Dear design office,

We build machine-tending and palletising cells and need a floor-mounted six-axis industrial robot arm to put in them, about 60 a year. It picks castings and cut bars from a pallet, turns round and sets them in a machine.

It has to carry 30 kg, gripper included, with the centre of gravity up to 100 mm in front of the tool flange. Reach is 1.9 m from the base axis to the wrist centre, and the full load applies there too. We need at least 110°/s on the three main axes and 220°/s on the three wrist axes, and the base must turn at least 150° either way. It should come back to a taught point within 0.2 mm.

Our hoists limit the arm to 450 kg. The floor has eight M24 anchors, at (±242, ±294) and (±294, ±242) mm from the base axis. Our grippers sit on a Ø112 spigot, 6 mm high, with sixteen M6 screws and one 6 mm pin on a 125 mm circle. They need one 24 V cable and two 6 mm air hoses, brought to the wrist.

The cabinet with the six drives is ours: 400 V three-phase, with 24 V for brakes. When the power goes, the arm must stay where it is with the part in its gripper. After a weekend switched off it must start without being referenced. The halls are dusty, between 5 and 40 °C.

The maker has the usual machine-builder's shop: welding, sheet metal, CNC turning and milling, sawing, painting and assembly. Its suppliers do forging, castings of all kinds, extrusions, moulded plastics and rubber, heat treatment, gear cutting and grinding, and catalogue drive parts.

Kind regards,
Head of cell engineering

**Design reasoning**

**What the arm has to hold**

1. The worst case is the arm stretched out level. The load is 30 × 9.81 = 294 N. Its lever from the shoulder joint J2 is 780 + 965 + 217 + 100 = 2,062 mm, which makes 607 N m. The arm's own weight brings J2 to about 2,050 N m and the elbow J3 to about 820 N m. Both are estimates until the pieces are weighed.

**Reach without a counterweight**

2. The 1,900 mm are split into 155 (J2 forward of the base axis), 780 (upper arm) and 965 (forearm). J2 stands 800 above the floor.
3. A counterweight would spare the J2 motor. Half a metre behind J2, full balance takes 2,050 / (9.81 × 0.5) = 418 kg, and even half of that breaks the 450 kg limit. So the motor holds the arm, and the links are aluminium.
4. The upper arm is two beams with the elbow between them. A single beam would hang the elbow and all beyond it, about 1,300 N, some 195 mm to one side and be twisted by 250 N m. With two, bending at the waist is about 30 MPa at J2's peak torque.

**One right-angle gearbox in three sizes**

5. Cables pass through J1 and J4, and the gripper's own lines can pass through J6, so each size of gearbox has a hollow output: 94, 68 or 48 mm. A motor in line with the axis would close that hole, and J2's is 450 mm long. All motors therefore lie beside their gearboxes, across the joint axis.
6. A worm and bronze wheel has the same form, but it slides, and wear becomes play at the tool. I choose a globoidal cam that drives rollers on a turret. Eccentric bushes press the cam into the rollers and take out the play. Cam and turret are bought as matched sets.
7. J2's rollers sit at a radius of 100 mm, three in mesh. At peak each bears 3,840 / 0.1 / 3 = 12.8 kN, against 17 kN static; the preload comes on top and has yet to be calculated.
8. Tapered roller bearings carry each output. Threaded 7075 rings hold their cups and set the preload with the gearbox warm. The cups are shrunk in, because aluminium outgrows steel.

**Between motor and cam**

9. J1, J4, J5 and J6 use toothed belts with eccentric idlers. J2 needs 6:1 here. Even from an 18-tooth pulley, the cam's pulley would have 108 teeth and measure 108 × 5 / π = 172 mm, in a case 152 mm wide inside. J2 and J3 therefore have two stages of case-hardened gears. J2's largest is 148 mm over its teeth. This also puts steel between the brake and the raised arm.

| Joint | Ratio | Rated / peak, N m | Speed |
|---|---|---|---|
| J1 | 112.5 | 1,260 / 2,970 | 150°/s |
| J2 | 120 | 2,304 / 3,840 | 130°/s |
| J3 | 117.8 | 905 / 1,700 | 150°/s |
| J4 | 120 | 230 / 576 | 250°/s |
| J5, J6 | 96 | 146 / 307 | 250, 360°/s |

Torque is the motor's × ratio × 0.8. J2 at 130°/s needs 2,600 rpm of 3,000; J4 uses all of its 5,000.

**Links and base**

10. The base, gussets, beams, covers, forearm and fork plates are sand-cast A356. Sixty a year pays for patterns, not dies. The forearm's neck is 84 mm square with 9 mm walls; if all of J3's peak reached it, the stress would be about 31 MPa.
11. The base has four feet on the given anchors. J2's peak puts about 3,840 / 0.536 / 4 = 1.8 kN on each of the four anchors on one side, or 2.5 kN on each of a foot's two when the arm points over it.
12. Gearbox housings are milled from 6061 blocks, since bores, threads and mounting faces must agree. Hubs are 42CrMo4, because cones, seals and turret all sit on them.

**Stopping the base turn**

13. J1 travels ±170°. At 171° an S355 arm under the hub meets a buffered pin at a radius of 182 mm. The drive's peak gives 2,970 / 0.182 = 16 kN, which the arm bears. Struck at full speed it bends, and is replaced.

**Cables and hoses**

14. Eight lines rise through the J1 hub, in an acetal liner with an 82 mm bore. J1's own cable stays outside, since its motor does not turn. At J2 and J3 seven lines run in conduit, gripped on both sides of the joint. The J5 and J6 cables loop on the J5 axis. The tool's cable and hoses end at a bracket on the fork.
15. The encoders are multi-turn absolute. Two lithium cells in the base keep their counts; either does it alone while the other is changed.

**Making**

- Sand-cast, then machined: base, gussets, beams, covers, forearm, fork plates.
- Milled from block or plate: housings, cases, lids, turntable, adapters, stop arm.
- Turned: hubs, rings, bushes, plugs, flanges, riser, idler sleeves, liners.
- Turned, hobbed, case-hardened and ground: J2 and J3 gears.
- Sawn from angle: two brackets.
- Bought: cam sets, motors with brakes, bearings, seals, belts, pulleys, connectors, conduit, screws, eyebolts.

**Assembly and service**

1. Shrink each turret on its hub and press on the cones. Fit cam, bushes, rings and hub into the housing, then preload the rollers.
2. Add the case, motor, and belt or gears. Fill with grease, run warm and set the bearings.
3. Bolt J1 to the base, then fit stop, liner, flange, riser and turntable.
4. Join J2 to its gussets and set them on the turntable. Only the near gusset is pinned there.
5. Fit near beam, J3, far beam, elbow adapter, J4 and forearm. Close the fork round the finished wrist.
6. Pull in the cables, close the covers, and zero each axis with a gauge in its two reamed holes.

Belt lids come off over the idlers and leave the belts taut. J2's gear lid faces the turntable and comes off only with the shoulder lifted.

**Check against the brief**

- 30 kg, 100 mm ahead of the flange: J2 uses about 89% of its rating and J3 91%. J5 needs 294 × 0.317 = 93 N m plus the wrist's own weight, of 146. To be tested; the reserve is small. This is for holding still: the effective torque over a cycle must be worked out from the weighed pieces, and any motor that it overloads made larger.
- Reach: met, 1,900 mm.
- Speeds: met, 130°/s at the slowest main axis and 250°/s at the slowest wrist axis, against 110 and 220.
- Base turn: met, ±170° against ±150°.
- Return within 0.2 mm: missed where J2's or J3's load changes sides near the vertical. Their gears leave 0.72 and 0.80 arcmin, which is 0.4 and 0.3 mm at the tool with the arm stretched. Elsewhere weight keeps the teeth on one flank; to be tested. The idler wheels and cam gears of both joints must be split and sprung against their mates, which takes out the play; the springs are still to be sized, and the cases may grow deeper: J2's by less than the 6 mm between its lid and the turntable, unless the gussets grow taller.
- Mass: estimated at 350 to 400 kg, under 450; to be weighed. The lifting eye on the J2 motor bears only that motor, so the whole arm hangs from two M16 eyebolts in the top of J2's housing, 200 mm ahead of the base axis. They are supplied loose, and each bears 700 kg upright. For the lift the upper arm leans 30° forward and the forearm hangs straight down. The pieces' moments about the base axis then add up to about 83 kg m, which puts the centre of gravity 83 / 397 = 0.21 m ahead of it and some 200 mm below the eyebolts, and the elbow is clear of the slings. The first lift is to be tested, just off the floor.
- Holding without power: missed if a belt breaks at J4 or J5, which would let the wrist drop; otherwise to be tested. The cams do not lock, so J2's brake must hold 2,050 / 120 = 17 N m, which the motor's order must state. J4 and J5 must both get gears instead of belts, sprung like those of J2 and J3, since the load changes sides there too. Their teeth, springs and cases are still to be worked out, and any added weight comes out of J3's last 9%.
- Start without referencing: to be tested. A weekend of 60 h at 0.6 mA takes 36 mAh of a cell's 2,400. On the battery board each cell feeds all six encoders through its own diode and a 100 Ω resistor, so that neither cell charges the other. That leaves about 3.6 - 0.3 - 0.06 = 3.2 V, and the test must show that the encoders keep count on it.
- Anchors: met, eight Ø26 holes at the given places.
- Tool face: met, Ø112 spigot 6 mm high, sixteen M6 and a 6 mm pin hole on 125 mm.
- Gripper lines: the cable and two 6 mm hoses end 965 - 627 - 108 = 230 mm behind the wrist centre. The buyer has yet to say whether the gripper's own lines may go on from there.
- Cabinet: 400 V and 24 V suit the motors and brakes. Still to be asked is whether its drives read the encoders and give J1 to J6 peaks of 20, 26, 14, 7, 6 and 6 A.
- Dust and 5 to 40 °C: gearboxes sealed, belts covered; to be tested. Set warm, J2's cam bearings tighten by 245.5 × 0.000012 = 0.003 mm per kelvin of cooling. Their load and drag at 5 °C must be settled before release, and the setting eased if they are too high.

Other trade-offs: only J1 has a hard stop, and the other limits are the controller's. J2 and J3 need buffered stops too, just past their travel and able to stop the loaded arm from full speed, against its weight and the drive's peak torque together; their seats, arms and buffers are still to be worked out. The end screws of the wrist's cams and of J3's pinion are M4 × 10 and M5 × 12, like those of the lids beside them: 2 mm less would hold as well, but the two lengths could be mixed up.

I have yet to draw the split gears, wrist gears and two stops into the model that follows, and I release it for building only with all three, and once the rollers' preload and the cam bearings' load at 5 °C are settled.

design.py (build123d, millimetres) builds the pieces and their assembly, and ends with product, the parts list, where each made piece names the folder of its shop programs. Part 1 of 4:

FILE: design.py
"""Six-axis industrial robot, 30 kg payload, 1.9 m reach.

Every joint is a hollow roller-cam gearbox, in one of three sizes: the rib of a globoidal cam drives rollers that stand round a turret on the hub.
The servo motor lies beside it and drives the cam through a toothed belt, at J2 and J3 through two stages of gears.
Eccentric bushes preload the rollers, so that they roll without play; eccentric idlers tension the belts.
The cams do not lock by themselves: the motors' brakes hold the arm.
"""

import math
from collections import defaultdict
from dataclasses import dataclass, replace
from functools import cache

from build123d import *


# ---- Axes and pose
SHOULDER_X, SHOULDER_Z = 155, 800
UPPER_ARM, FOREARM = 780, 965
J4_X, J6_X = 234, 142  # the cam planes, from J3 and from J5
LEAN, RISE = 19.5, 20  # upper arm back from upright, forearm up from level; the tool is level

# ---- Base
BASE_HEIGHT, BASE_WALL, BASE_TOP = 281, 8, 24
SKIRT_R, LEDGE_R, LEDGE_Z = 312, 276, 220
NECK_R, NECK_TOP_R, NECK_CHAMFER = 236, 226, 11
POCKET_Z, POCKET_HALF, POCKET_TOP_HALF = 50, 44, 92
FOOT_HALF, FOOT_THICK, FOOT_WIDTH = 325, 32, 132
RIB_THICK, RIB_DRAFT, RIB_SPLAY, RIB_BLEND = 19, 6, 13, 6
ANCHOR_IN, ANCHOR_OUT, ANCHOR_D, FOOT_DOWEL, FOOT_CHAMFER = 242, 294, 26, 298, 1.5
BOX_X, BOX_HALF, BOX_Z0, BOX_Z1, BOX_LIP, BOX_WALL = -415, 88, 65, 216, 20, 15
BOX_MID = (BOX_Z0 + BOX_Z1) / 2
PLATE_W, PLATE_H, PLATE_T = 160, 146, 6  # connector plate and all that is on it
PLATE_SCREWS = [(x, y) for x in (-60, 0, 60) for y in (-67, 67)]
MOTOR_SOCKETS, SOCKET_H = [(x, y) for y in (38, 2) for x in (-48, -12, 24)], 24
TOOL_SOCKET, AIR_PORTS, J1_OUTLET, EARTH_AT = (54, 40), [(54, 14), (54, -8)], (-50, -38), (65, -38)
BOARD_W, BOARD_H, BOARD_T, BOARD_AT, SPACER = 44, 40, 1.6, (47, -37), 10
BOARD_HOLES = [(x, y) for x in (-18, 18) for y in (-16, 16)]
BOARD_PLUGS, BOARD_CELLS = [(x, y) for x in (-9, -1, 7) for y in (-5.5, -14)], [(-9, 15), (7, 15)]
CELL_HOLDERS, CELL, HOLDER = [(-16, -38), (12, -38)], (14.5, 50.5), (20, 24, 14, 46)  # two cells, changed from outside one at a time; a holder: thread, collar, height, depth
CELL_FOOT, CELL_SPRING = HOLDER[2] - 1.5 - CELL[1], (8, 0.8, 5, 10)  # the spring under it: outside, wire, fitted and free length
FRAME_POSTS, FRAME_POST, FRAME = (64, 25), (6, 10, 120), (17, 140, 24)  # the harness is gripped behind the plate: place of the posts; thread, across flats, length; the frame

# The hard stop of J1, met at 171 degrees either way
# The arm bears the drive's peak torque, 16 kN on the pin. Struck at full speed, 1,400 J, it bends at under 45 kN, stops the robot within 13 degrees, and is replaced.
STOP_ARM, STOP_ROOT = (70, 201, 9, 20), (22.5, 20)  # under the hub: ring, reach, tip radius, thickness; half width and fillet at the ring
STOP_Y, STOP_FOOT, STOP_SCREW, STOP_SCREWS = 182, (130, 44, 16), (12, 40), (48, 11)  # the pin goes in from above, through the base's top
STOP_SHANK, STOP_NOSE, BUFFER_D = (40, 35), (26, 26), 34  # diameters and lengths; the buffer lies on the nose
LINER_BORE, LINER_END = 82, 90  # keeps the cables off the J1 hub

# ---- Turntable and gussets
TABLE_Z, TABLE_T = 540, 38
TABLE_FRONT, TABLE_REAR, TABLE_HALF, TABLE_CORNER = 160, -198, 185, 55
RISER_D, SKIRT_DROP = 300, 37
TABLE_BORE, CHANNEL_W, CHANNEL_DEPTH = 140, 150, 22  # cable way, too tight for a plug to pass under J2
GUSSET_T, GUSSET_FOOT, GUSSET_ROUND = 30, 34, 3
FOOT_SCREWS_X, FOOT_DOWELS_X, FOOT_ROW_Y = (-136, -36, 64), (-86, 14), 142

# ---- Upper arm
BEAM_R0, BEAM_R1, BEAM_WAIST = 146, 106, 1520  # ends, and radius of the flanks
NEAR_SEAM, FAR_SEAM = 195, 220
BEAM_BAND, BEAM_DEPTH, BEAM_CROWN, BEAM_FLARE = 17, 35, 16, 40
BEAM_RIM, BEAM_WEB, BOSS_FLOOR = 21, 9, 20
COVER_T, COVER_CHAMFER, COVER_WALL = 45, 19, 8
COVER_INSET, COVER_SEAT = 11, 20
COVER_ROWS = (61, 173, 281, 393, 503, 609, 715)
COVER_ANGLES = (100, 140, 180, 220, 260), (-78, -39, 0, 39, 78)
GRIPS_X, TABLE_GRIP_X, GRIP_SQUEEZE = (245, 555), -170, 1  # cable grips under the far cover and under the J2 lid
HARNESS_Z, HARNESS = 5, {"J3": (31, 11), "J4": (21, 8), "tool": (12, 6), "air 1": (4, 6), "air 2": (-4, 6), "J6": (-13, 8), "J5": (-23, 8)}  # place across, diameter
J2_LINE, TABLE_LINES_Z = (45, 14), 571
# Across J2 and J3 the seven lines run in corrugated conduit, NW 29, with a holder at each end that also grips each line
CONDUIT_D, CONDUIT_BEND, BUNDLE_R, BUNDLE = 34.5, 108, 10.2, {"J4": 330, "tool": 30, "J6": 90, "air 2": 150, "J5": 210, "air 1": 270}  # least bend; the other lines lie round J3's, at these angles
CONDUIT_HOLDER, HOLDER_EARS, HOLDER_LEVEL, HOLDER_SCREW = (24, 42, 44), (66, 10, 27), 23, (6, 20)  # the ears: across, thickness, screws from the middle
BEAM_HOLDERS_X, CASE_HOLDER = (134, 670), (16, 16)  # on the far beam's floor, and on the end of the J2 gear case
ELBOW_BRACKET, ELBOW_BRACKET_AT = (70, 120, 80, 8), (70, 182)  # an angle on the J3 housing: length, legs, thickness; its middle and top, from J3
ELBOW_HOLDER, ELBOW_BRACKET_SCREWS = 104, (25, 67)  # from the angle's corner
WINDOWS = (72, 142, 34, 16), (52, 79, 26, 10)  # radius, length, half width and corner of the nose

# ---- Forearm and fork
ROOT_T, ROOT_LAND, BARREL_X, BARREL_R, FORK_Y = 20, 80, 627, 60, 95
NECK_ROWS = ((0, 45, 45), (45, 43, 43), (90, 42, 42), (135, 42, 42), (180, 47, 44), (225, 62, 48), (270, 86, 54))  # x, half width, half height
NECK_CORNER, NECK_WALL, BARREL_BORE = 15, 9, 50
FORK_TIP_R, FORK_WAIST, FORK_CHAMFER = 70, 950, 4
FORK_FACETS = ((-66, 7), (53, 50), (263, 50), (414, 15))  # along the plate, thickness
FORK_BOSS, FORK_BOSS_R, FORK_WINDOW, FORK_FLOOR, FORK_SCREW_R = 27, 67, 90, -4, 49
FORK_WALL, FORK_ROOM = 12, 38  # the pocket in each plate
FORK_RELIEF = 190, 12  # where the J6 housing swings past: from, depth
FORK_DOWELS = (0, -37), (0, 37)
BARREL_CHAMFER = 2
BRACKET_X, BRACKET_SPAN, BRACKET_LEG, BRACKET_T = 108, (-43, 19), 30, 5  # on the far fork plate, an angle that holds the tool's socket and air fittings
BRACKET_PORTS, BRACKET_LEVEL = {"tool": -30, "air 1": -9, "air 2": 9}, 17
BRACKET_SCREWS = [(BRACKET_X - 19, y) for y in (-30, 9)]
TWIN_CLAMP, TWIN_PITCH, TWIN_SCREW = (16, 32, 12), 20, (4, 20)  # for two lines of 8
FORK_CLAMP_AT, WRIST_CLAMP_Y = (245, 26), 186  # the wrist's clamp stands on a tongue, out beyond the far fork plate, where a key reaches it
WRIST_LOOP = 40, 100  # the wrist's cables twist along the J5 axis: from and to, beyond that clamp
CLAMP_T, SLEEVE_BORE, SLEEVE_END, SLEEVE_HALF = 4, 36, 45, 100

# ---- Fits and threads
DRAFT, LEAD_IN = 1.5, 0.5
FIT, PRESS = 0.08, 0.02  # clearance of pilots, interference in bearings
DOWEL_PRESS, DOWEL_SLIP = 0.03, 0.02
DOWEL_POSITION = 0.04  # the zone for the holes of pairs that stand far apart; a diamond pin's relief takes up what is left
BEAM_SLIP = 0.07  # the near beam is too long to hold that zone, so its dowels have more room
RING_FIT, BUSH_FIT = 0.08, 0.03  # clearance of the pilots that carry the bearings; a ring's cup swells it by up to 0.05
TURRET_PRESS, WHEEL_PRESS = 0.09, 0.03  # interference of the turrets on the hubs and of the idlers' wheels
LUG_FIT, FLANK_PLACE = 0.08, 0.02  # clearance of the lugs in their slots; each flank of both is held within this, plus or minus
CUP_GRIP = 70 * 12e-6  # a cup is shrunk into its ring by this share of its diameter, which aluminium gains on steel between 20 and 90 C
GUIDE_FIT = 0.2  # clearance of a spigot that only guides a link onto its dowels
PITCH = {3: 0.5, 4: 0.7, 5: 0.8, 6: 1, 8: 1.25, 10: 1.5, 12: 1.75, 16: 2}
HEAD = {3: 5.5, 4: 7, 5: 8.5, 6: 10, 8: 13, 10: 16, 12: 18, 16: 24}  # ISO 4762
SOCKET = {3: 2.5, 4: 3, 5: 4, 6: 5, 8: 6, 10: 8, 12: 10, 16: 14}
PLUG_SOCKET = {16: 8, 20: 12, 24: 17}
CLEARANCE = {3: 3.4, 4: 4.5, 5: 5.5, 6: 6.6, 8: 9, 10: 11, 12: 13.5, 16: 17.5}
COUNTERBORE = {3: 6.5, 4: 8, 5: 9.5, 6: 11, 8: 15, 10: 18, 12: 20, 16: 25}
HEXAGON = {5: (8, 3.5), 6: (10, 4), 10: (16, 6.4)}  # ISO 4017: across flats, height
KEY = {4: (4, 2.5), 5: (5, 3), 6: (6, 3.5), 8: (7, 4)}  # DIN 6885, by width: height, depth in the shaft
O_RING_GROOVE = {1.5: 2, 2: 2.7, 2.5: 3.4, 3: 4}  # width, by cord
UP, DOWN = (0, 0, 1), (0, 0, -1)
ALONG_X, ALONG_Y = Rot(0, 90, 0), Rot(-90, 0, 0)
FROM_BELOW = Align.CENTER, Align.CENTER, Align.MIN


@dataclass(frozen=True)
class Size:
    """One size of gearbox. z is the output axis, the cam lies along x at y = centres, the belt case on -x."""

    tag: str
    half: float  # housing: half width, reach on the cam's side, half thickness
    back: float
    top: float
    corners: tuple  # chamfers, front and back
    notch: tuple  # floor, width on three sides, width on the cam's side, root radius
    mount: tuple  # screw, front holes, back holes (x, y)
    ring: tuple  # outside, outer face, spanner hole
    flange: tuple  # inner face, outer face, spigot, outside
    lug: tuple  # width, screw, screw length
    oil: tuple  # thread, length, head
    cap: tuple  # cam bush: flange, its thickness, hole circle, screw, screw length
    plug: tuple  # thread, pitch, nose, pin circle, pin hole
    dowels: tuple  # between the housing and what carries it: diameter, length, places
    centres: float
    turret: tuple  # pitch radius of the rollers, face
    turret_screws: tuple  # screw, radius, thickness of the collar that they pass, count; the small turret is keyed
    cam: tuple  # half length of the rib, shank, room in the housing, which is 3 larger than the rib
    chamber: float
    ring_thread: tuple  # diameter, pitch
    ring_pilot: tuple  # diameter, inner end, O-ring cord, middle of its groove
    ring_recess: float
    ring_lock: int  # set screw
    hub: tuple  # bore, shoulder, far end
    bearing: tuple  # ISO 355 number, bore, outside, width, inner face, grams
    cage_room: tuple  # behind its cup, where the cage stands proud: the bearing's least abutment diameter, and depth
    seal: tuple  # outside, width, inner face
    cam_bearing: tuple  # steep tapers where the arm's weight is thrust on the cam
    cup_room: float  # in the bush, behind the cup, for setting the plug
    cam_seal: float
    bush: tuple  # spigot, O-ring cord, middle of its groove, screws
    cam_end: tuple  # diameter, length, key width, key length, screw
    belt: tuple  # pitch, width, teeth of the motor's pulley, the cam's pulley and the idlers
    pulley: tuple  # from and to, measured from the housing
    idler: tuple  # journal, disc, its height over the lid, bolt, bolt length, throw, pin hole

    @property
    def hub_r(self):
        return self.bearing[1] / 2

    @property
    def lug_r(self):
        return round((self.hub[0] + self.bearing[1]) / 4)

    @property
    def case_pilot(self):
        """The nose of the seal plug, which centres the case on the cam."""
        return self.plug[0] - 2 * self.plug[1]


SPANNER_HOLES, LUGS, LUG_SINK, SPIGOT_H = 18, 6, 4, 4
# A bush's spigot lies off the cam's axis, and the housing has a thread every 10 degrees: one step of one bush moves the cam by 0.026 at most.
# The bushes are turned 0.08 past the point where the play goes, since the centres open by 0.06 when warm
BUSH_THROW, BUSH_STEPS = 0.3, 36
CAM_GAP, CONE_SETBACK, CASE_PILOT_H = 0.5, 0.75, 4  # of the rollers over the cam's root; of a cam bearing's cone behind its cup
VENT, VENT_WAY, VENT_ANGLES = (8, 8), (4, 46), (270, 315)  # set screws with sealant let the air out above the top bearings of J1 and J2; the way: diameter, length of its wide part
# At an axis's zero, a reamed hole in its flange stands in line with one in its housing, and a bridge gauge enters both
ZERO_HOLE, ZERO_LEVEL, ZERO_ANGLES = (5, 7), 9, {"J1": 180, "Large": 0, "Middle": 180, "Small": 270}  # diameter and depth; below the notches' floor; on the flanges
CAM_SHOULDER, MOTOR_HUB, PULLEY_SCREW = 3, 4, (5, 8)  # where the pulleys' hubs start, from the housing; set screw on the motor
TURRET_KEY, PLUG_WALL, RING_LEAD_IN = (12, 6, 24, 3.5), 10, 1  # the key: width, height, length, depth in the hub
LARGE = Size(
    "Large", half=146, back=194, top=82, corners=(28, 4), notch=(66, 138, 88, 10), mount=(16, 117, (84, 178)),
    ring=(284, 112, 10), flange=(122, 140, 164, 292), lug=(22, 10, 35), oil=(24, 16, 50),
    cap=(124, 25, 104, 6, 25), plug=(72, 1.5, 5, 59, 5),
    dowels=(12, 24, ((-124, 130), (56, 160))), centres=125, turret=(100, 36), turret_screws=(8, 83, 9, 10), cam=(52, 44, 82), chamber=126,
    ring_thread=(220, 2), ring_pilot=(222, 54, 3, 59.5), ring_recess=244, ring_lock=8,
    hub=(94, 146, 120), bearing=(32926, 130, 180, 32, 38, 2400), cage_room=(167, 6), seal=(160, 12, 78),
    cam_bearing=(31307, 35, 80, 22.75, 100, 520), cup_room=4, cam_seal=47, bush=(92, 2.5, 112, 12), cam_end=(28, 43, 8, 36, 8),
    belt=(5, 30, 24, 90, 22), pulley=(24, 58), idler=(17, 48, 3, 10, 70, 1.5, 5))
MIDDLE = Size(
    "Middle", half=105, back=150, top=64, corners=(13, 6), notch=(52, 91, 56, 8), mount=(12, 84, (59, 132)),
    ring=(202, 92, 8), flange=(98, 113, 116, 210), lug=(18, 8, 25), oil=(20, 12, 38),
    cap=(90, 10, 77, 4, 12), plug=(58, 1.5, 9, 47, 4),
    dowels=(8, 20, ((-88, 100), (88, 100))), centres=88, turret=(70, 24), turret_screws=(6, 58.5, 7, 9), cam=(38, 32, 65), chamber=93,
    ring_thread=(155, 2), ring_pilot=(157, 42, 2.5, 46.5), ring_recess=172, ring_lock=6,
    hub=(68, 106, 100), bearing=(32919, 95, 130, 23, 28, 880), cage_room=(121, 5), seal=(120, 12, 58),
    cam_bearing=(31305, 25, 62, 18.25, 60, 260), cup_room=3, cam_seal=35, bush=(69, 2, 87, 12), cam_end=(20, 33, 6, 28, 6),
    belt=(5, 25, 18, 72, 18), pulley=(20, 48), idler=(12, 42, 4, 6, 60, 1.5, 4))
SMALL = Size(
    "Small", half=72, back=105, top=44, corners=(3, 3), notch=(35, 68, 40, 6), mount=(8, 59, (34, 94)),
    ring=(136, 60, 6), flange=(63, 75, 112, 138), lug=(14, 6, 20), oil=(16, 8, 27),
    cap=(66, 7, 56, 3, 10), plug=(40, 1, 5, 33, 3),
    dowels=(6, 16, ((-58, 72), (58, 72))), centres=65, turret=(52, 20), turret_screws=(), cam=(20, 20, 36), chamber=64,
    ring_thread=(120, 1.5), ring_pilot=(122, 28, 1.5, 31), ring_recess=118, ring_lock=4,
    hub=(48, 91, 58), bearing=(32916, 80, 110, 20, 18, 550), cage_room=(102, 4), seal=(100, 10, 44),
    cam_bearing=(30202, 15, 35, 11.75, 46, 55), cup_room=2, cam_seal=26, bush=(46, 1.5, 53, 6), cam_end=(12, 23, 4, 18, 4),
    belt=(3, 15, 24, 72, 22), pulley=(14, 32), idler=(10, 28, 4, 5, 45, 1, 3))
LINK_SCREWS = {"Large": (10, 18, 126, 10), "Middle": (8, 16, 91, 0), "Small": (6, 16, 62.5, 11.25)}  # on the flanges: screw, count, radius, first angle
LINK_DOWELS = {"Large": (8, 2, 104, 90), "Middle": (8, 2, 91, 78.75), "Small": (6, 1, 62.5, 90)}
TOOL_SPIGOT_H, TOOL_RECESS, WINDOW_CORNER = 6, 92, 3.5
LIFTING_EYE = (77, -35, -65), 21, 24, 12  # on the J2 motor: foot, height, outside, hole
EYEBOLTS = 16, 28, (-45, 48)  # the whole arm hangs from two, in the top of the J2 housing: thread, its depth, place along and across
CORNER_SINK = {"Large": 26, "Middle": 20, "Small": 13}
J1_HUB_END, J1_HUB_HOLES, J1_HUB_DOWEL = 126, 18, (10, 30)  # the J1 hub ends flat, in a recess of its flange; two of the holes take dowels
FAR_SCREWS = {"Large": 8, "Middle": 6, "Small": 6}  # twelve in the far end of the hub


@dataclass(frozen=True)
class Rollers:
    """The rollers of one cam set, on a full complement of needles. The cam has one start, so their count is the ratio."""

    tag: str
    count: int
    d: float
    width: float
    stud: float
    static: float  # kN that one bears
    screws: tuple = ()  # length, and depth of the turret's threads and holes; they lie between the studs, or on a fine turret end short of them


# On each roller in mesh, holding the arm level with 30 kg and at the motor's peak torque:
ROLLERS_J1 = Rollers("Large fine", 30, 16, 14, 10, 11, (16, 9, 11))  # 4 in mesh, 0 and 7.4 kN
ROLLERS_J2 = Rollers("Large", 20, 24, 14, 14, 17, (20, 16, 20))  # 3 in mesh, 6.9 and 12.8 kN
ROLLERS_J3 = Rollers("Middle", 18, 19, 11, 11, 11, (16, 12, 15))  # 3 in mesh, 3.8 and 8.1 kN
ROLLERS_J4 = Rollers("Middle fine", 30, 10, 10, 6.5, 4, (12, 6, 7.5))  # 5 in mesh, 0.3 and 1.6 kN
ROLLERS_S = Rollers("Small", 32, 7, 8, 4.5, 2.3)


@dataclass(frozen=True)
class Gears:
    """Two stages of spur gears, which put steel between a brake and the arm. Levels are measured from the housing."""

    module: float
    teeth: tuple  # the motor's pinion, the idler's wheel, the idler's pinion, the cam's gear
    first: tuple  # from and to, of the idler's wheel; each pinion is a little wider than its mate
    second: tuple  # of the cam's gear
    hubs: tuple  # of the motor's pinion, the idler and the cam's gear
    web: tuple  # of the cam's gear: its recess, and the circle and diameter of six holes
    pin: tuple  # that the idler turns on: diameter, length; outside of its needle cups and of its thrust washers
    key: tuple  # of the idler's wheel: width, length
    end_screw: int  # in the motor's shaft
    side_screws: tuple  # keep the lid tight against the grease, between its corners: along, across

    @property
    def idler_x(self):
        return self.module * sum(self.teeth[2:]) / 2

    def tip(self, k):
        return self.module * (self.teeth[k] + 2) / 2


GEARS_J2 = Gears(2, (24, 44, 22, 72), (16, 30), (32, 54), (40, 36, 44), (120, 84, 25), (16, 60, 22, 29), (6, 12), 8, ((48, 72), (134, 72)))
GEARS_J3 = Gears(1.5, (22, 44, 22, 72), (14, 25), (27, 44), (28, 28, 32), (92, 64, 20), (12, 50, 18, 26), (4, 8), 5, ((56, 70),))
PRESSURE_ANGLE, BACKLASH = 20, 0.05  # each gear's teeth are thinned by this, in modules
ROOT_FILLET = (0.31, 0), (0.16, 0.07), (0.03, 0.21)  # of the teeth, as a hob leaves it: height and width, in modules
THRUST_WASHER, IDLER_FLOAT, PIN_IN_LID, NEEDLE_PLAY = 1, 0.2, 4, 0.03
NEEDLE_PRESS = {22: 0.015, 18: 0.01}  # within N7, by the cup's outside; a drawn cup takes its size from the idler's bore, which the pressed-on wheel closes further


@dataclass(frozen=True)
class Case:
    """A belt case or a gear case. x runs from the cam to the motor, z away from the gearbox."""

    tag: str
    size: Size
    span: float
    half: float
    nose: tuple  # half width at the motor, where it starts to widen, where it is wide
    tail: tuple  # length behind the cam, chamfer
    depth: float
    lid: float
    lid_screw: tuple  # screw, length, x, y at the cam's end
    frame: tuple  # servo motor flange: square, pilot, hole circle, screw, screw length, thickness
    idlers: tuple  # their bolts, along and across; they take up a belt of stock length at mid-throw
    floor: float
    wall: float
    screws: tuple  # to the housing: screw, length, x, y
    shaft: tuple  # of the motor: diameter, length, key
    end_wall: float
    gears: Gears = None

    @property
    def corner(self):
        return round(self.frame[2] / 2 / math.sqrt(2), 2)


# The large cases are 1 narrower each side than their housings, so that only these bear on the base and the gussets
CASE_L = Case("Large", LARGE, 162, 81, (81, 162, 100), (83, 4), 62, 8, (6, 16, -64, 64), (155, 130, 165, 10, 25, 12), (76, 51), 14, 5, (8, 30, 46, 55), (22, 50, 6), 6)
CASE_J2 = replace(CASE_L, tag="J2", idlers=(), shaft=(24, 50, 8), end_wall=20, gears=GEARS_J2)
CASE_J3 = Case("J3", MIDDLE, 120, 78, (55, 143, 86), (66, 10), 50, 7, (5, 12, -54, 64), (110, 95, 130, 8, 20, 9), (), 12, 6, (6, 25, 38, 38), (16, 40, 5), 6, GEARS_J3)
CASE_J4 = replace(CASE_J3, tag="J4", span=107, nose=(42, 124, 78), frame=(80, 70, 90, 6, 20, 9), idlers=(62, 44), shaft=(14, 40, 5), gears=None)
CASE_S = Case("Small", SMALL, 81, 45, (31, 92, 74), (50, 12), 35, 6, (4, 10, -38, 34), (60, 50, 70, 4, 16, 9), (46, 27), 8, 4, (4, 16, 30, 26), (11, 30, 4), 4)
CASE_DOWEL, CASE_SLOT = (8, 16, -72), 12  # it clocks a large case, in a slot that follows the cam's setting: diameter, length, x
J2_FILL, J2_DRAIN = (-32, 26), (46, 48)  # grease plugs in the gear case's rear and front wall: y, z
LID_BOSS = (7, 5)  # inside a gear case's wall, round a side screw: its reach beyond the screw, and half its flat
J3_PORTS = (58, 42)  # grease plugs in the gear case's lid, along and across
BELT_T, MOTOR_PILOT_H, SHAFT_SHOULDER = 2, 3, 6
PITCH_LINE = {3: 0.38, 5: 0.57}  # an HTD belt's cords lie so far outside the pulley's teeth


@dataclass(frozen=True)
class Joint:
    name: str
    case: Case
    rollers: Rollers
    out: int  # the side of the housing that the output is on
    tapped: bool  # corner holes: threads, or through holes with counterbores
    plugs: tuple  # fluid grease is pumped in at the lowest until it comes out of the others and the vents; a tenth is drawn off again: (face, along it, z)
    zero: tuple  # the face and the side that the mastering hole is on
    motor: tuple  # length, rear cover, grams, rated N m, peak N m, top rpm
    connector: tuple  # the motor's side that it stands on and the way it points, in degrees; from the motor's end
    travel: tuple  # from the pose as drawn
    speed: float

    @property
    def size(self):
        return self.case.size


J1 = Joint("J1", CASE_L, ROLLERS_J1, 1, False, (("-x", -65, 0), ("+x", -65, -20)), ("-y", 1), (303, 30, 13500, 14, 33, 3000), (-90, 0, 34), (-170, 170), 150)
J2 = Joint("J2", CASE_J2, ROLLERS_J2, 1, True, (("+x", -65, 0), ("-y", 65, 0), ("-x", -65, 0)), ("+x", 1), (450, 55, 22000, 24, 40, 3000), (0, 0, 50), (-45.5, 119.5), 130)
J3 = Joint("J3", CASE_J3, ROLLERS_J3, 1, True, (("-x", -44, 0), ("-y", 0, 0)), ("-y", 1), (292, 44, 7500, 9.6, 18, 3000), (0, -50, 42), (-65, 135), 150)
J4 = Joint("J4", CASE_J4, ROLLERS_J4, -1, False, (("+x", -44, -14), ("-y", 0, 0)), ("-y", -1), (205, 20, 3200, 2.4, 6, 5000), (0, -165, 35), (-180, 180), 250)  # its connector is swivelled until a plug clears the J3 motor
J5 = Joint("J5", CASE_S, ROLLERS_S, -1, False, (("-x", -31, 0), ("+x", -31, 0)), ("+x", 1), (178, 26, 1800, 1.9, 4, 6500), (-90, -60, 41), (-95, 130), 250)  # at both ends the J6 drive is about to meet the fork
J6 = Joint("J6", CASE_S, ROLLERS_S, 1, False, (("-x", -10, 0), ("-y", 0, 0)), ("+x", 1), (178, 26, 1800, 1.9, 4, 6500), (0, 90, 41), (-360, 360), 360)
EFFICIENCY = 0.8  # roller cam 0.9, belt or gears 0.96, bearings and seals 0.93
ADAPTER_SCREWS = {"Middle": (12, 30, (-60, 38), 36), "Small": (6, 20, (-46, 46), 24)}  # screw, length, rows along the face, across it
ADAPTER_DOWELS = {"Middle": ((-84, 0), (126, 48)), "Small": ((-46, 0), (46, 0))}  # along the face, across it
WRIST_LINES = {"tool": 20, "air 1": 10, "air 2": 0, "J6": -10, "J5": -20}  # their places in the elbow adapter's window
PORT_HALF, PORT_LEVEL, PORT_END, WRIST_WAY = 26, 14, -24, 16  # that window, which lets a plug pass; the depth of the way in the wrist adapter
ADAPTER_FLOOR = {"Middle": 10, "Small": 9}
ADAPTER_BACK, ADAPTER_CHAMFER = (24, 70), 5  # the elbow adapter's narrow part: length, half width
ADAPTER_ROOM = 56, 76  # half width and half height of its hollow
PLUGS = {23: (28, 45), 17: (22, 36)}  # on the cables, by thread: diameter, length


# ---- Ways of drawing that the pieces share


def polar(r, angle):
    return r * math.cos(math.radians(angle)), r * math.sin(math.radians(angle))


def circle_of(count, r, start=0):
    return [polar(r, start + 360 * k / count) for k in range(count)]


def four(x, y):
    return [(sx * x, sy * y) for sx in (-1, 1) for sy in (-1, 1)]


def at_z(z, points):
    return [(x, y, z) for x, y in points]


def lean_in(height):
    return height * math.tan(math.radians(DRAFT))


@dataclass(frozen=True)
class Holes:
    """A pattern of like holes. out points from the mouths into the open."""

    mouths: list
    out: tuple
    d: float
    depth: float
    thread: tuple = None  # diameter, pitch, depth
    sink: tuple = None  # counterbore: diameter, depth
    reamed: bool = False
    screw: int = 0
    chamfer: float = 0  # at the mouth
    pointed: bool = False  # the drill's point is drawn

    def places(self, depth=0):
        return [Plane(p, z_dir=self.out).location * Pos(0, 0, -depth) for p in self.mouths]

    @property
    def mouth(self):
        return (self.sink or self.thread or [self.d])[0]

    @property
    def seats(self):
        return self.places(self.sink[1] if self.sink else 0)


def tapped(mouths, out, m, depth, pitch=None, drilled=None, sink=None):
    """depth is the full thread's; for a through hole, the wall's."""
    pitch = pitch or PITCH[m]
    return Holes(mouths, out, round(m - pitch + 0.01, 1), drilled or depth + 3 * pitch, (m, pitch, depth), sink)


def passing(mouths, out, m, depth, sink=0, chamfer=0):
    return Holes(mouths, out, CLEARANCE[m], depth, sink=(COUNTERBORE[m], sink) if sink else None, screw=m, chamfer=chamfer)


def reamed(mouths, out, d, depth):
    return Holes(mouths, out, round(d, 2), depth, reamed=True)


def tight(mouths, out, d, depth):
    """For dowels that are pressed in."""
    return reamed(mouths, out, d - DOWEL_PRESS, depth)


def sliding(mouths, out, d, depth):
    """For the ends of dowels that stand in another piece."""
    return reamed(mouths, out, d + DOWEL_SLIP, depth)


def in_rim(r, angle, z):
    """The mouth of a radial hole, and the way out of it."""
    return [(*polar(r, angle), z)], (*(round(v, 9) for v in polar(1, angle)), 0)


def drill_point(size, angle=140):
    return size / 2 / math.tan(math.radians(angle / 2))


def drill(holes):
    """Cuts the patterns from the part that is being built."""
    tools = []
    for h in holes.values():
        steps = [(h.d, h.depth)] + [(s[0], s[-1]) for s in (h.thread, h.sink) if s]
        tool = Solid.make_cylinder(h.d / 2, h.depth, Plane.XY.offset(-h.depth))
        for d, depth in steps[1:]:
            tool = tool.fuse(Solid.make_cylinder(d / 2, depth, Plane.XY.offset(-depth)))
        if h.chamfer:
            tool = tool.fuse(Solid.make_cone(h.mouth / 2, h.mouth / 2 + h.chamfer, h.chamfer, Plane.XY.offset(-h.chamfer)))
        if h.pointed:
            tool = tool.fuse(Solid.make_cone(h.d / 2, 0, drill_point(h.d, 118), Plane((0, 0, -h.depth), z_dir=DOWN)))
        tools += [place * tool for place in h.places()]
    add(tools, mode=Mode.SUBTRACT)


def finished(builder, **notes):
    """The part, with the profiles and hole patterns that its programs and its screws go by."""
    part = builder.part
    vars(part).update(notes)
    return part


def outline(points):
    """A polygon; a third number rounds that corner."""
    with BuildSketch(mode=Mode.PRIVATE) as sketch:
        with BuildLine():
            Polyline([p[:2] for p in points], close=True)
        make_face()
        for p in points:
            if len(p) > 2:
                fillet(sketch.vertices().sort_by_distance((p[0], p[1], 0))[0], p[2])
    face = sketch.sketch.face()
    return face if face.normal_at().Z > 0 else -face


def mirrored(points):
    """The points and their images below the x axis."""
    return points + [(p[0], -p[1], *p[2:]) for p in reversed(points) if p[1]]


def turn(profile, mode=Mode.ADD):
    """Revolves (radius, z) points about z."""
    revolve(Plane.XZ * outline(profile), Axis.Z, mode=mode)


def raise_from(face, z0, z1, mode=Mode.ADD):
    extrude(Pos(0, 0, z0) * face, z1 - z0, dir=UP, mode=mode)


def blend(*levels, mode=Mode.ADD):
    """Straight walls through (z, face) levels."""
    loft([Pos(0, 0, z) * face for z, face in levels], ruled=True, mode=mode)


def post(d, z0, z1, at=(0, 0), mode=Mode.ADD):
    with Locations((*at, z0)):
        Cylinder(d / 2, z1 - z0, align=FROM_BELOW, mode=mode)


def pilot_bore(d, mouth, end, at=(0, 0)):
    """Cuts a bore with a lead-in at its mouth."""
    r, inward = d / 2, math.copysign(LEAD_IN, end - mouth)
    add(lathe_body([(0, mouth), (r + LEAD_IN, mouth), (r, mouth + inward), (r, end), (0, end)], Pos(*at)), mode=Mode.SUBTRACT)


def lathe_body(profile, place):
    with BuildPart(mode=Mode.PRIVATE) as p:
        turn(profile)
    return place * p.part


def flank_centre(r0, r1, length, flank):
    x = ((r0 + flank) ** 2 - (r1 + flank) ** 2 + length**2) / (2 * length)
    return Vector(x, math.sqrt((r0 + flank) ** 2 - x * x))


def waisted(r0, r1, length, flank, inset=0):
    """Two round ends joined by hollow flanks."""
    centre, end = flank_centre(r0, r1, length, flank), Vector(length, 0)
    a, b = centre.normalized() * (r0 - inset), end + (centre - end).normalized() * (r1 - inset)
    waist = Vector(centre.X, centre.Y - flank - inset)
    low = lambda p: Vector(p.X, -p.Y)
    with BuildSketch(mode=Mode.PRIVATE) as sketch:
        with BuildLine():
            ThreePointArc(a, (inset - r0, 0), low(a))
            ThreePointArc(low(a), low(waist), low(b))
            ThreePointArc(low(b), (length + r1 - inset, 0), b)
            ThreePointArc(b, waist, a)
        make_face()
    return sketch.sketch.face()


def edges_on(part, test):
    return [e for e in part.edges() if all(test(e @ t) for t in (0.1, 0.5, 0.9))]


# ---- Base


def skirt_r(z):
    return SKIRT_R + (LEDGE_R - SKIRT_R) * z / LEDGE_Z


def neck_r(z):
    return NECK_R + (NECK_TOP_R - NECK_R) * z / (BASE_HEIGHT - NECK_CHAMFER)


def drum(wall, z0, z1):
    """The skirt with its three pockets round the neck; with a wall, the room inside."""
    ledge, floor, splay = LEDGE_Z - wall, POCKET_Z - wall, (POCKET_TOP_HALF - POCKET_HALF) / (LEDGE_Z - POCKET_Z)
    pocket = outline(mirrored([(floor, POCKET_HALF + wall, 18 + wall), (ledge + 20, POCKET_HALF + wall + splay * (ledge + 20 - floor))]))
    shoulder = BASE_HEIGHT - NECK_CHAMFER
    rim = [(neck_r(z1) - wall, z1, 6)] if wall else [(NECK_TOP_R, shoulder), (NECK_TOP_R - (z1 - shoulder), z1)]
    with BuildPart(mode=Mode.PRIVATE) as p:
        with Locations(Rot(0, 0, 180) * Pos(0, 0, z0)):
            Cone(skirt_r(z0) - wall, skirt_r(ledge) - wall, ledge - z0, align=FROM_BELOW)
        for angle in (-90, 0, 90):
            extrude(Rot(0, 0, angle) * Plane((170, 0, 0), x_dir=UP, z_dir=(1, 0, 0)).location * pocket, 160, mode=Mode.SUBTRACT)
        fillet([e for e in edges_on(p.part, lambda v: abs(v.Z - ledge) < 0.01).copy() if e.geom_type == GeomType.LINE and e.length > 20 and abs((e % 0).dot(e.center().normalized())) > 0.4], 14 - wall)
        revolve(Rot(0, 0, 180) * (Plane.XZ * outline([(0, z0), (neck_r(z0) - wall, z0), *rim, (0, z1)])), Axis.Z)
        on_neck = lambda v: abs(math.hypot(v.X, v.Y) - neck_r(v.Z) + wall) < 0.05 and floor - 1 < v.Z < ledge + 0.01
        fillet(edges_on(p.part, on_neck), 15)
        on_skirt = lambda v: abs(math.hypot(v.X, v.Y) - skirt_r(v.Z) + wall) < 0.05 and v.Z > floor - 1 and (v.Z > ledge - 0.01 or v.X > -200)
        fillet(edges_on(p.part, on_skirt), 4)
    return p.part


def foot(stock):
    """One foot with its two ribs, along +x."""
    tip, heel = FOOT_HALF * math.sqrt(2), FOOT_WIDTH / math.sqrt(2)
    side = lambda u, z: heel + (tip - heel - u) * math.tan(math.radians(RIB_SPLAY)) - z * math.tan(math.radians(RIB_DRAFT))

    def plan(z):
        u = tip - heel + z * 0.1
        return outline(mirrored([(250, side(250, z)), (u, side(u, z)), (u + side(u, z) - z * 0.04, 0, 8)]))

    def rib(z, toe, thick, way):
        inner = way * (side(toe, z) - thick)
        return outline([(u, way * (side(u, z) - 0.3)) for u in (245, toe)] + [(toe, inner), (245, inner)])

    def cove(wall, way, lean):
        """The blend between the foot's top and a wall that leans away from it; its edges run into both."""
        r = RIB_BLEND
        corners = [(-3, -2), (1.4 * r, -2), (1.4 * r, -0.3), (0.1, 0.2, r), (-1.5 * r * lean - 0.4, 1.5 * r), (-3, 1.5 * r)]
        return outline([(wall + way * u, FOOT_THICK + z, *radius) for u, z, *radius in corners])

    with BuildPart(mode=Mode.PRIVATE) as p:
        blend((-stock, plan(-stock)), (FOOT_THICK, plan(FOOT_THICK)))
        fillet(edges_on(p.part, lambda v: v.Z > FOOT_THICK - 0.01 and v.X > tip - heel), 2)
        for way in (-1, 1):
            with BuildPart(mode=Mode.PRIVATE) as r:
                blend((FOOT_THICK - 4, rib(FOOT_THICK - 4, tip - heel - 6, RIB_THICK + 6, way)), (LEDGE_Z - 1, rib(LEDGE_Z - 1, LEDGE_R + 4, RIB_THICK, way)))
                fillet(edges_on(r.part, lambda v: v.Z > FOOT_THICK and v.X > 246), 4)
            add(r.part)
            wall, toe = way * (side(tip - heel - 6, FOOT_THICK - 4) - RIB_THICK - 6), tip - heel - 15
            with BuildPart(mode=Mode.PRIVATE) as c:
                extrude(Plane.YZ.offset(skirt_r(LEDGE_Z / 2)) * cove(wall, -way, 0.02), 2 * heel, dir=(1, 0, 0))
                split(bisect_by=Plane((toe, 0, FOOT_THICK), z_dir=(-1, 0, -2)))
            add(c.part)
        revolve(Rot(0, 0, -14) * (Plane.XZ * cove(skirt_r(FOOT_THICK), 1, (SKIRT_R - LEDGE_R) / LEDGE_Z)), Axis.Z, 28)
    return p.part


def box_prism(rear, z0, lean=0):
    """The cable box's drafted sides and round top edges, from the neck back to rear; lean drafts that end."""
    with BuildPart(mode=Mode.PRIVATE) as p:
        section = outline(mirrored([(z0, BOX_HALF - lean_in(z0)), (BOX_Z1, BOX_HALF - lean_in(BOX_Z1), 8)]))
        extrude(Plane((rear, 0, 0), x_dir=UP, z_dir=(1, 0, 0)) * section, -rear - 200)
        if lean:
            split(bisect_by=Plane((rear, 0, z0), z_dir=(1, 0, -lean / 100)))
    return p.part


def box_tunnel():
    with BuildPart(mode=Mode.PRIVATE) as p:
        with BuildSketch(Plane((BOX_X - 10, 0, BOX_MID), x_dir=(0, 1, 0), z_dir=(1, 0, 0))):
            RectangleRounded(2 * (BOX_HALF - BOX_WALL), BOX_Z1 - BOX_Z0 - 2 * BOX_WALL, 8)
        extrude(amount=-BOX_X - 180)
        knee, floor = BOX_X + BOX_LIP + 0.4 * BOX_WALL, BOX_Z0 + BOX_WALL
        extrude(Plane.XZ * outline([(knee, floor + 10), (knee, floor), (knee + floor + 10, -10), (-190, -10), (-190, floor + 10)]), BOX_HALF - BOX_WALL - 8, both=True)
    return p.part


@cache
def base_room():
    """The hollow inside."""
    return drum(BASE_WALL, -10, BASE_HEIGHT - BASE_TOP)


@cache
def base_casting(stock=0):
    """With stock: as it is poured."""
    with BuildPart() as p:
        add(drum(0, -stock, BASE_HEIGHT + stock))
        one_foot = foot(stock)
        add([Rot(0, 0, angle) * one_foot for angle in (45, 135, 225, 315)])
        between_ribs = lambda v: abs(math.hypot(v.X, v.Y) - skirt_r(v.Z)) < 0.05 and abs(abs(v.X) - abs(v.Y)) < 110
        fillet([e for e in edges_on(p.part, between_ribs) if abs((e @ 1 - e @ 0).Z) > LEDGE_Z / 2], RIB_BLEND)
        with BuildPart(mode=Mode.PRIVATE) as box:
            add(box_prism(BOX_X - stock, -stock))
            under = outline([(BOX_X - 20, BOX_Z0), (BOX_X + BOX_LIP, BOX_Z0), (BOX_X + BOX_LIP + BOX_Z0 + 10, -10), (BOX_X - 20, -10)])
            extrude(Plane.XZ * under, 2 * BOX_HALF, both=True, mode=Mode.SUBTRACT)
        add(box.part)
        add(base_room(), mode=Mode.SUBTRACT)
        opening = LARGE.ring[0] / 2 + 4
        turn([(0, BASE_HEIGHT - BASE_TOP - 1), (opening - 1, BASE_HEIGHT - BASE_TOP - 1), (opening, BASE_HEIGHT + 5), (0, BASE_HEIGHT + 5)], Mode.SUBTRACT)
    return p.part


def mount_points(s):
    _, front, (x, y) = s.mount
    return [(-front, -front), (front, -front), (-x, y), (x, y)]


@cache
def make_base():
    on_feet = lambda x, y: at_z(FOOT_THICK, four(x, y))
    holes = dict(
        anchors=Holes(on_feet(ANCHOR_IN, ANCHOR_OUT) + on_feet(ANCHOR_OUT, ANCHOR_IN), UP, ANCHOR_D, FOOT_THICK, chamfer=FOOT_CHAMFER),
        floor_dowels=replace(reamed(on_feet(FOOT_DOWEL, FOOT_DOWEL), UP, 16, FOOT_THICK), chamfer=FOOT_CHAMFER),
        levelling=replace(tapped(on_feet(ANCHOR_IN, ANCHOR_IN), UP, 16, FOOT_THICK), chamfer=FOOT_CHAMFER),
        gearbox=tapped([(-x, -y, BASE_HEIGHT) for x, y in mount_points(LARGE)], UP, LARGE.mount[0], BASE_TOP),
        dowels=sliding([(-x, -y, BASE_HEIGHT) for x, y in LARGE.dowels[2]], UP, LARGE.dowels[0], LARGE.dowels[1] / 2 + 2),
        stop=tapped([(x, STOP_Y + y, BASE_HEIGHT) for x, y in four(*STOP_SCREWS)], UP, STOP_SCREW[0], BASE_TOP),
        plate=tapped([(BOX_X, -x, BOX_MID + y) for x, y in PLATE_SCREWS], (-1, 0, 0), 5, 13))
    with BuildPart() as p:
        add(base_casting())
        add(box_tunnel(), mode=Mode.SUBTRACT)
        pilot_bore(STOP_SHANK[0], BASE_HEIGHT, BASE_HEIGHT - BASE_TOP, (0, STOP_Y))
        drill(holes)
    return finished(p, holes=holes)


@cache
def make_connector_plate():
    through = lambda points, m, pitch=None: tapped(at_z(PLATE_T, points), UP, m, PLATE_T, pitch)
    holes = dict(
        screws=passing(at_z(PLATE_T, PLATE_SCREWS), UP, 5, PLATE_T),
        sockets=through(MOTOR_SOCKETS + [J1_OUTLET], 20, 1.5), tool=through([TOOL_SOCKET], 16, 1.5), air=through(AIR_PORTS, 10, 1),
        earth=through([EARTH_AT], 6), cells=through(CELL_HOLDERS, HOLDER[0], 1.5), posts=through([(way * FRAME_POSTS[0], FRAME_POSTS[1]) for way in (-1, 1)], FRAME_POST[0]),
        spacers=through([(BOARD_AT[0] + x, BOARD_AT[1] + y) for x, y in BOARD_HOLES], 3))
    plan = outline([(x, y, 6) for x, y in mirrored([(-PLATE_W / 2, PLATE_H / 2), (PLATE_W / 2, PLATE_H / 2)])])
    with BuildPart() as p:
        raise_from(plan, 0, PLATE_T)
        drill(holes)
    return finished(p, plan=plan, holes=holes)


@cache
def make_battery_board():
    """Keeps the six encoders' turn counts while the controller is off."""
    with BuildPart() as p:
        with BuildSketch():
            Rectangle(BOARD_W, BOARD_H)
            with Locations(*BOARD_HOLES):
                Circle(1.6, mode=Mode.SUBTRACT)
        extrude(amount=BOARD_T)
    return p.part

@cache
def make_stop_arm():
    """It tapers, so that it yields along much of its length."""
    (ring, reach, tip, thick), (half, root_r) = STOP_ARM, STOP_ROOT
    root, centre = Vector(math.sqrt(ring**2 - half**2), half), Vector(reach, 0)
    end = centre + (root - centre).normalized().rotate(Axis.Z, -math.degrees(math.acos(tip / (root - centre).length))) * tip
    low = lambda p: Vector(p.X, -p.Y)
    holes = dict(screws=passing(at_z(thick, far_points(LARGE)), UP, FAR_SCREWS["Large"], thick))
    with BuildPart() as p:
        with BuildSketch() as plan:
            with BuildLine():
                ThreePointArc(root, (-ring, 0), low(root))
                Line(low(root), low(end))
                ThreePointArc(low(end), (reach + tip, 0), end)
                Line(end, root)
            make_face()
            fillet(plan.vertices().group_by(Axis.X)[0], root_r)
        extrude(amount=thick)
        post(LINER_END, 0, thick, mode=Mode.SUBTRACT)
        drill(holes)
    return finished(p, plan=plan.sketch.face(), holes=holes)


@cache
def make_stop_pin():
    """z = 0 is the top of its foot, and z runs down through the base."""
    (length, width, thick), (shank, shank_length), (nose, nose_length), c = STOP_FOOT, STOP_SHANK, STOP_NOSE, LEAD_IN
    r, shoulder, plan = (shank - GUIDE_FIT) / 2, thick + shank_length, outline([(x, y, 8) for x, y in mirrored([(-length / 2, width / 2), (length / 2, width / 2)])])
    end = shoulder + nose_length
    holes = dict(screws=passing(at_z(0, four(*STOP_SCREWS)), DOWN, STOP_SCREW[0], thick))
    with BuildPart() as p:
        raise_from(plan, 0, thick)
        turn([(0, thick), (r, thick), (r, shoulder - c), (r - c, shoulder), (nose / 2, shoulder), (nose / 2, end - c), (nose / 2 - c, end), (0, end)])
        drill(holes)
    return finished(p, plan=plan, holes=holes)


@cache
def make_j1_liner():
    """Its shoulders lie between the stop arm and the flange."""
    bore, end, r, c = LINER_BORE / 2, (LINER_END - 0.4) / 2, LARGE.hub[0] / 2 - 0.2, LEAD_IN
    low, high = 0.5 - LARGE.hub[2], J1_HUB_END - 0.5
    foot, top = -LARGE.hub[2] - STOP_ARM[3] - 2, LARGE.flange[1] + SPIGOT_H + 2
    return turned([
        (bore + 2, foot), (end - c, foot), (end, foot + c), (end, low), (r - c, low), (r, low + c), (r, high - c), (r - c, high), (end, high), (end, top - c), (end - c, top),
        (bore + 2, top), (bore, top - 4), (bore, foot + 4)])


# ---- Turntable and gussets

J1_Z = BASE_HEIGHT + LARGE.top
RISER_H = TABLE_Z - J1_Z - LARGE.flange[1]
GUSSET_Z = TABLE_Z + TABLE_T - SHOULDER_Z


def link_points(s):
    return circle_of(*LINK_SCREWS[s.tag][1:])


def link_dowels(s):
    return circle_of(*LINK_DOWELS[s.tag][1:])


@cache
def make_riser():
    bore, r = LARGE.flange[2] / 2, RISER_D / 2
    profile = [(bore + 1, 0), (r - 1, 0), (r, 1), (r, RISER_H), (bore, RISER_H), (bore, 1)]
    holes = dict(screws=passing(at_z(RISER_H, link_points(LARGE)), UP, 10, RISER_H), dowels=sliding(at_z(RISER_H, link_dowels(LARGE)), UP, 8, RISER_H))
    with BuildPart() as p:
        turn(profile)
        drill(holes)
    return finished(p, profile=profile, holes=holes)


def table_plan():
    c = TABLE_CORNER
    return outline(mirrored([(TABLE_REAR, TABLE_HALF - c), (TABLE_REAR + c, TABLE_HALF), (TABLE_FRONT - c, TABLE_HALF), (TABLE_FRONT, TABLE_HALF - c)]))


@cache
def make_turntable():
    rows = lambda xs, ways: [(x, way * FOOT_ROW_Y, TABLE_T) for x in xs for way in ways]
    holes = dict(
        screws=passing(at_z(TABLE_T, [(y, x) for x, y in link_points(LARGE)]), UP, 10, TABLE_T, sink=TABLE_T - 13),
        dowels=sliding(at_z(TABLE_T, [(y, x) for x, y in link_dowels(LARGE)]), UP, 8, TABLE_T),
        gussets=tapped(rows(FOOT_SCREWS_X, (-1, 1)), UP, 16, TABLE_T), gusset_dowels=tight(rows(FOOT_DOWELS_X, (-1,)), UP, 12, TABLE_T))
    half = CHANNEL_W / 2
    channel = outline(mirrored([(TABLE_REAR - 30, half), (half + 5, half, 30)]))
    with BuildPart() as p:
        raise_from(table_plan(), 0, TABLE_T)
        raise_from(channel, TABLE_T - CHANNEL_DEPTH, TABLE_T, Mode.SUBTRACT)
        post(TABLE_BORE, 0, TABLE_T, mode=Mode.SUBTRACT)
        drill(holes)
    return finished(p, channel=channel, holes=holes)


@cache
def gusset_casting(stock=0):
    """x forward and y up from J2, z outward from the gearbox."""
    sole, deck, reach, rear = GUSSET_Z - 1.4 * stock, GUSSET_Z + GUSSET_FOOT, TABLE_HALF - LARGE.top, TABLE_REAR - SHOULDER_X
    clear, toe = LARGE.half + 3, TABLE_FRONT - SHOULDER_X

    def side(inset):
        with BuildSketch(mode=Mode.PRIVATE) as sketch:
            add(outline([
                (rear + inset, sole + inset * bool(stock)), (toe - 5 - 1.4 * stock - inset, sole + inset * bool(stock)), (toe + 14, -203 + inset, 12), (60 - inset, -202 + inset, 8), (LARGE.half - inset, -116, 6),
                (LARGE.half - inset, -69 - inset), (60, -69 - inset), (-100, 108 - inset), (-196 + inset, 108 - inset, 16), (-262 + inset, -48, 330), (rear + inset, -136 - inset, 14)]))
            Circle(clear + inset, mode=Mode.SUBTRACT)
        return sketch.sketch.face()

    window = lambda grow: outline([(-292 - 2 * grow, -146 - grow, 9), (-200 + grow, -146 - grow, 9), (-200 + grow, -32 + 2 * grow, 9)])
    with BuildPart() as p:
        blend((-stock, side(-lean_in(stock))), (GUSSET_T, side(lean_in(GUSSET_T))))
        blend(*[(z, window(lean_in(z))) for z in (-5, GUSSET_T + 1)], mode=Mode.SUBTRACT)
        on_face = edges_on(p.part, lambda v: v.Z > GUSSET_T - 0.01 and v.X < -LARGE.half + 50 and math.hypot(v.X, v.Y) > clear + 5)
        fillet([e for e in on_face if e.center().Y > deck], GUSSET_ROUND)
        with BuildPart(mode=Mode.PRIVATE) as shoe:
            top = reach + stock
            section = outline([(sole + lean_in(GUSSET_T + stock) * bool(stock), GUSSET_T - 1), (sole + lean_in(top) * bool(stock) * 0.8, top), (deck, top), (deck + lean_in(reach - GUSSET_T), GUSSET_T + 0.3, 19), (deck + 28, GUSSET_T - 1)])
            extrude(Plane.YZ.offset(rear - 10) * section, toe - rear + 60)
            corner = reach - TABLE_CORNER
            plan = outline([(rear + 1, 0), (toe - 11, 0), (toe - 13, corner + 13), (toe - TABLE_CORNER - 10, reach + 10), (rear + TABLE_CORNER + 10, reach + 10), (rear + 2.5, corner + 2.5)])
            extrude(Plane.XZ * plan, -sole + 10, mode=Mode.INTERSECT)
            post(2 * clear + 2, 0, top, mode=Mode.SUBTRACT)
        add(shoe.part)
    return p.part


def gusset(side):
    """side 1 is the near one, -1 its mirror image. Only the near one is dowelled to the turntable."""
    row, deck = side * (FOOT_ROW_Y - LARGE.top), GUSSET_Z + GUSSET_FOOT
    seats = [(-y, x, side * GUSSET_T) for x, y in mount_points(LARGE) if x < 0 or y > 0]
    holes = dict(
        gearbox=passing(seats, (0, 0, side), 16, GUSSET_T, sink=16),
        gearbox_dowels=sliding([(-y, x, 0) for x, y in LARGE.dowels[2]], (0, 0, -side), LARGE.dowels[0], LARGE.dowels[1] / 2 + 2),
        foot=passing([(x - SHOULDER_X, deck + 3, row) for x in FOOT_SCREWS_X], (0, 1, 0), 16, GUSSET_FOOT + 3, sink=23, chamfer=3))  # from above the drafted face
    if side > 0:
        holes["dowels"] = replace(sliding([(x - SHOULDER_X, deck + 3, row) for x in FOOT_DOWELS_X], (0, 1, 0), 12, GUSSET_FOOT + 3), chamfer=4)
    with BuildPart() as p:
        add(gusset_casting() if side > 0 else gusset_casting().mirror(Plane.XY))
        drill(holes)
    return finished(p, holes=holes)


@cache
def make_near_gusset():
    return gusset(1)


@cache
def make_far_gusset():
    return gusset(-1)


# ---- Upper arm: x from J2 to J3, z outward from the seam between beam and cover

BEAM_ENDS = (LARGE, 0, BEAM_R0), (MIDDLE, UPPER_ARM, BEAM_R1)


def beam_plan(inset=0):
    return waisted(BEAM_R0, BEAM_R1, UPPER_ARM, BEAM_WAIST, inset)


def cover_points():
    centre, r = flank_centre(BEAM_R0, BEAM_R1, UPPER_ARM, BEAM_WAIST), BEAM_WAIST + COVER_INSET
    flanks = [(x, way * (centre.Y - math.sqrt(r * r - (x - centre.X) ** 2))) for x in COVER_ROWS for way in (-1, 1)]
    return flanks + [(x + u, v) for (_, x, end), angles in zip(BEAM_ENDS, COVER_ANGLES) for u, v in (polar(end - COVER_INSET, a) for a in angles)]


def boss_face(s, near):
    """The near beam stands on the flanges, the far one on the ends of the hubs."""
    return s.flange[1] - NEAR_SEAM if near else s.hub[2] - SPIGOT_H - FAR_SEAM


def boss_floor(s, near):
    return BEAM_WEB - BEAM_DEPTH if near else boss_face(s, near) + SPIGOT_H + BOSS_FLOOR


def boss_bore(s, near):
    return s.flange[2] if near else s.hub[0]


def boss_pilot(s, near):
    return s.flange[2] if near else 2 * s.hub_r


def beam_room(near, stock=0):
    """The cable way and the bosses' bores."""
    floor = BEAM_WEB - BEAM_DEPTH
    with BuildPart(mode=Mode.PRIVATE) as p:
        blend((stock, beam_plan(BEAM_RIM - lean_in(stock))), (floor, beam_plan(BEAM_RIM + lean_in(-floor))))
        fillet(p.edges().group_by(Axis.Z)[0], 3)
        for s, x, r in BEAM_ENDS:
            bore, low, cup = boss_bore(s, near) / 2 - stock, boss_face(s, near) - stock, r - BEAM_RIM - 5
            steps = [(bore, floor + 1)] if near else [(bore, boss_floor(s, near)), (cup - 3, boss_floor(s, near), 5), (cup, floor + 1)]
            add(lathe_body([(0, low), (bore - lean_in(boss_floor(s, near) - low) * bool(stock), low), *steps, (0, floor + 1)], Pos(x, 0)))
    return p.part


@cache
def beam_casting(near, stock=0):
    with BuildPart() as p:
        blend((stock, beam_plan(-lean_in(stock))), (-BEAM_BAND, beam_plan(lean_in(BEAM_BAND))), (-BEAM_DEPTH, beam_plan(BEAM_CROWN)))
        fillet(p.edges().group_by(Axis.Z)[0], 14)
        for s, x, r in BEAM_ENDS:
            end, root = boss_face(s, near) - stock, r - 1.2
            rim = lambda z: root + lean_in(z + BEAM_BAND)
            flare = min(BEAM_FLARE, -BEAM_DEPTH - boss_face(s, near) - 4)
            with BuildPart(mode=Mode.PRIVATE) as boss:
                turn([(0, -BEAM_BAND), (r + flare + 110, -BEAM_BAND), (r + flare + 2, 0.3 - BEAM_DEPTH), (rim(-BEAM_DEPTH) - 0.5, -BEAM_DEPTH, flare), (rim(end) - 1.5, end), (0, end)])
                blend((-BEAM_BAND + 1, Pos(-x, 0) * beam_plan(4)), (end - 1, Pos(-x, 0) * beam_plan(4 + lean_in(-end))), mode=Mode.INTERSECT)
                raise_from(outline(mirrored([(0, 320), (-320 if x == 0 else 320, 320)])), end - 1, 0, Mode.SUBTRACT)
                turn([(0, -BEAM_BAND + 1), (rim(-BEAM_BAND + 1), -BEAM_BAND + 1), (rim(end), end), (0, end)])
            add(Pos(x, 0) * boss.part)
        add(beam_room(near, stock), mode=Mode.SUBTRACT)
    return p.part


def far_points(s):
    return circle_of(12, s.lug_r, 15)


def holder_threads(places, depth=HOLDER_SCREW[1] - HOLDER_EARS[1] + 2):
    """For conduit holders that stand at these places."""
    mouths = [tuple((place * Pos(0, way * HOLDER_EARS[2])).position) for place in places for way in (-1, 1)]
    return tapped(mouths, tuple(round(v) for v in places[0].z_axis.direction), HOLDER_SCREW[0], depth)


def beam_holders():
    return [Pos(x, 0, BEAM_WEB - BEAM_DEPTH) for x in BEAM_HOLDERS_X]


def beam(near):
    holes = dict(cover=tapped(at_z(0, cover_points()), UP, 6, 13))
    if not near:
        holes["holders"] = holder_threads(beam_holders())
    for s, x, _ in BEAM_ENDS:
        floor, face = boss_floor(s, near), boss_face(s, near)
        along = lambda points, z: [(x + u, v, z) for u, v in points]
        if near:
            points = link_points(s) if s is LARGE else link_points(s)[1::2]
            holes[s.tag] = passing(along(points, 0), UP, LINK_SCREWS[s.tag][0], -face, sink=-face - BOSS_FLOOR)
            holes[s.tag + " dowels"] = reamed(along(link_dowels(s), face), DOWN, 8 + BEAM_SLIP, 16)
        else:
            holes[s.tag] = passing(along(far_points(s), floor), UP, FAR_SCREWS[s.tag], floor - face, sink=2)
    with BuildPart() as p:
        add(beam_casting(near))
        for s, x, _ in BEAM_ENDS:
            pilot_bore(boss_pilot(s, near), boss_face(s, near), boss_face(s, near) + SPIGOT_H, (x, 0))
        drill(holes)
    return finished(p, holes=holes)


@cache
def make_near_beam():
    return beam(True)


@cache
def make_far_beam():
    return beam(False)


def window_plan(r, length, half, corner, grow=0):
    """Round about the axis, with a nose toward +x."""
    r, length, half = r + grow, length + grow, half + grow
    touch = polar(r, math.degrees(math.atan2(half, length) + math.acos(r / math.hypot(length, half))))
    with BuildSketch(mode=Mode.PRIVATE) as sketch:
        with BuildLine():
            ThreePointArc(touch, (-r, 0), (touch[0], -touch[1]))
            Polyline((touch[0], -touch[1]), (length, -half), (length, half), touch)
        make_face()
        fillet(sketch.vertices().group_by(Axis.X)[-1], corner + grow)
    return sketch.sketch.face()


def cover_room(stock=0):
    roof = COVER_T - COVER_WALL
    with BuildPart(mode=Mode.PRIVATE) as p:
        blend((-stock, beam_plan(BEAM_RIM - lean_in(stock))), (roof, beam_plan(BEAM_RIM + lean_in(roof))))
        fillet(p.edges().group_by(Axis.Z)[-1], 4)
    return p.part


@cache
def cover_casting(stock=0):
    band, roof = COVER_T - COVER_CHAMFER, COVER_T - COVER_WALL
    with BuildPart() as p:
        blend((-stock, beam_plan(-lean_in(stock))), (band, beam_plan(lean_in(band))), (COVER_T + stock, beam_plan(COVER_CHAMFER + lean_in(band) + stock)))
        add(cover_room(stock), mode=Mode.SUBTRACT)
        for sizes, place in zip(WINDOWS, (Pos(), Pos(UPPER_ARM, 0) * Rot(0, 0, 180))):
            levels = (roof - 1, -0.3), (COVER_T - 2, 0), (COVER_T + 4, 6)
            blend(*[(z, place * window_plan(*sizes, grow)) for z, grow in levels], mode=Mode.SUBTRACT)
    return p.part


@cache
def make_beam_cover():
    holes = dict(screws=passing(at_z(COVER_T, cover_points()), UP, 6, COVER_T, sink=COVER_T - COVER_SEAT))
    with BuildPart() as p:
        add(cover_casting())
        drill(holes)
    return finished(p, holes=holes)


# ---- Adapters: in the frame of the gearbox that stands on them, z = 0 on the gearbox behind

ELBOW_ADAPTER = J4_X - MIDDLE.top - MIDDLE.half
WRIST_ADAPTER = J6_X - SMALL.top - SMALL.half


def adapter_holes(s, height, thread):
    (m, _, along, across), (d, length, places), floor = ADAPTER_SCREWS[s.tag], s.dowels, ADAPTER_FLOOR[s.tag]
    on_back = lambda points: [(-z, row) if s is MIDDLE else (row, z) for row, z in points]
    return dict(
        back=passing(at_z(floor, on_back([(row, way * across) for row in along for way in (-1, 1)])), UP, m, floor),
        back_dowels=sliding(at_z(0, on_back(ADAPTER_DOWELS[s.tag])), DOWN, d, length / 2 + 2 if s is MIDDLE else floor),
        front=tapped(at_z(height, mount_points(s)), UP, s.mount[0], thread),
        front_dowels=sliding(at_z(height, places), UP, d, length / 2 + 2))
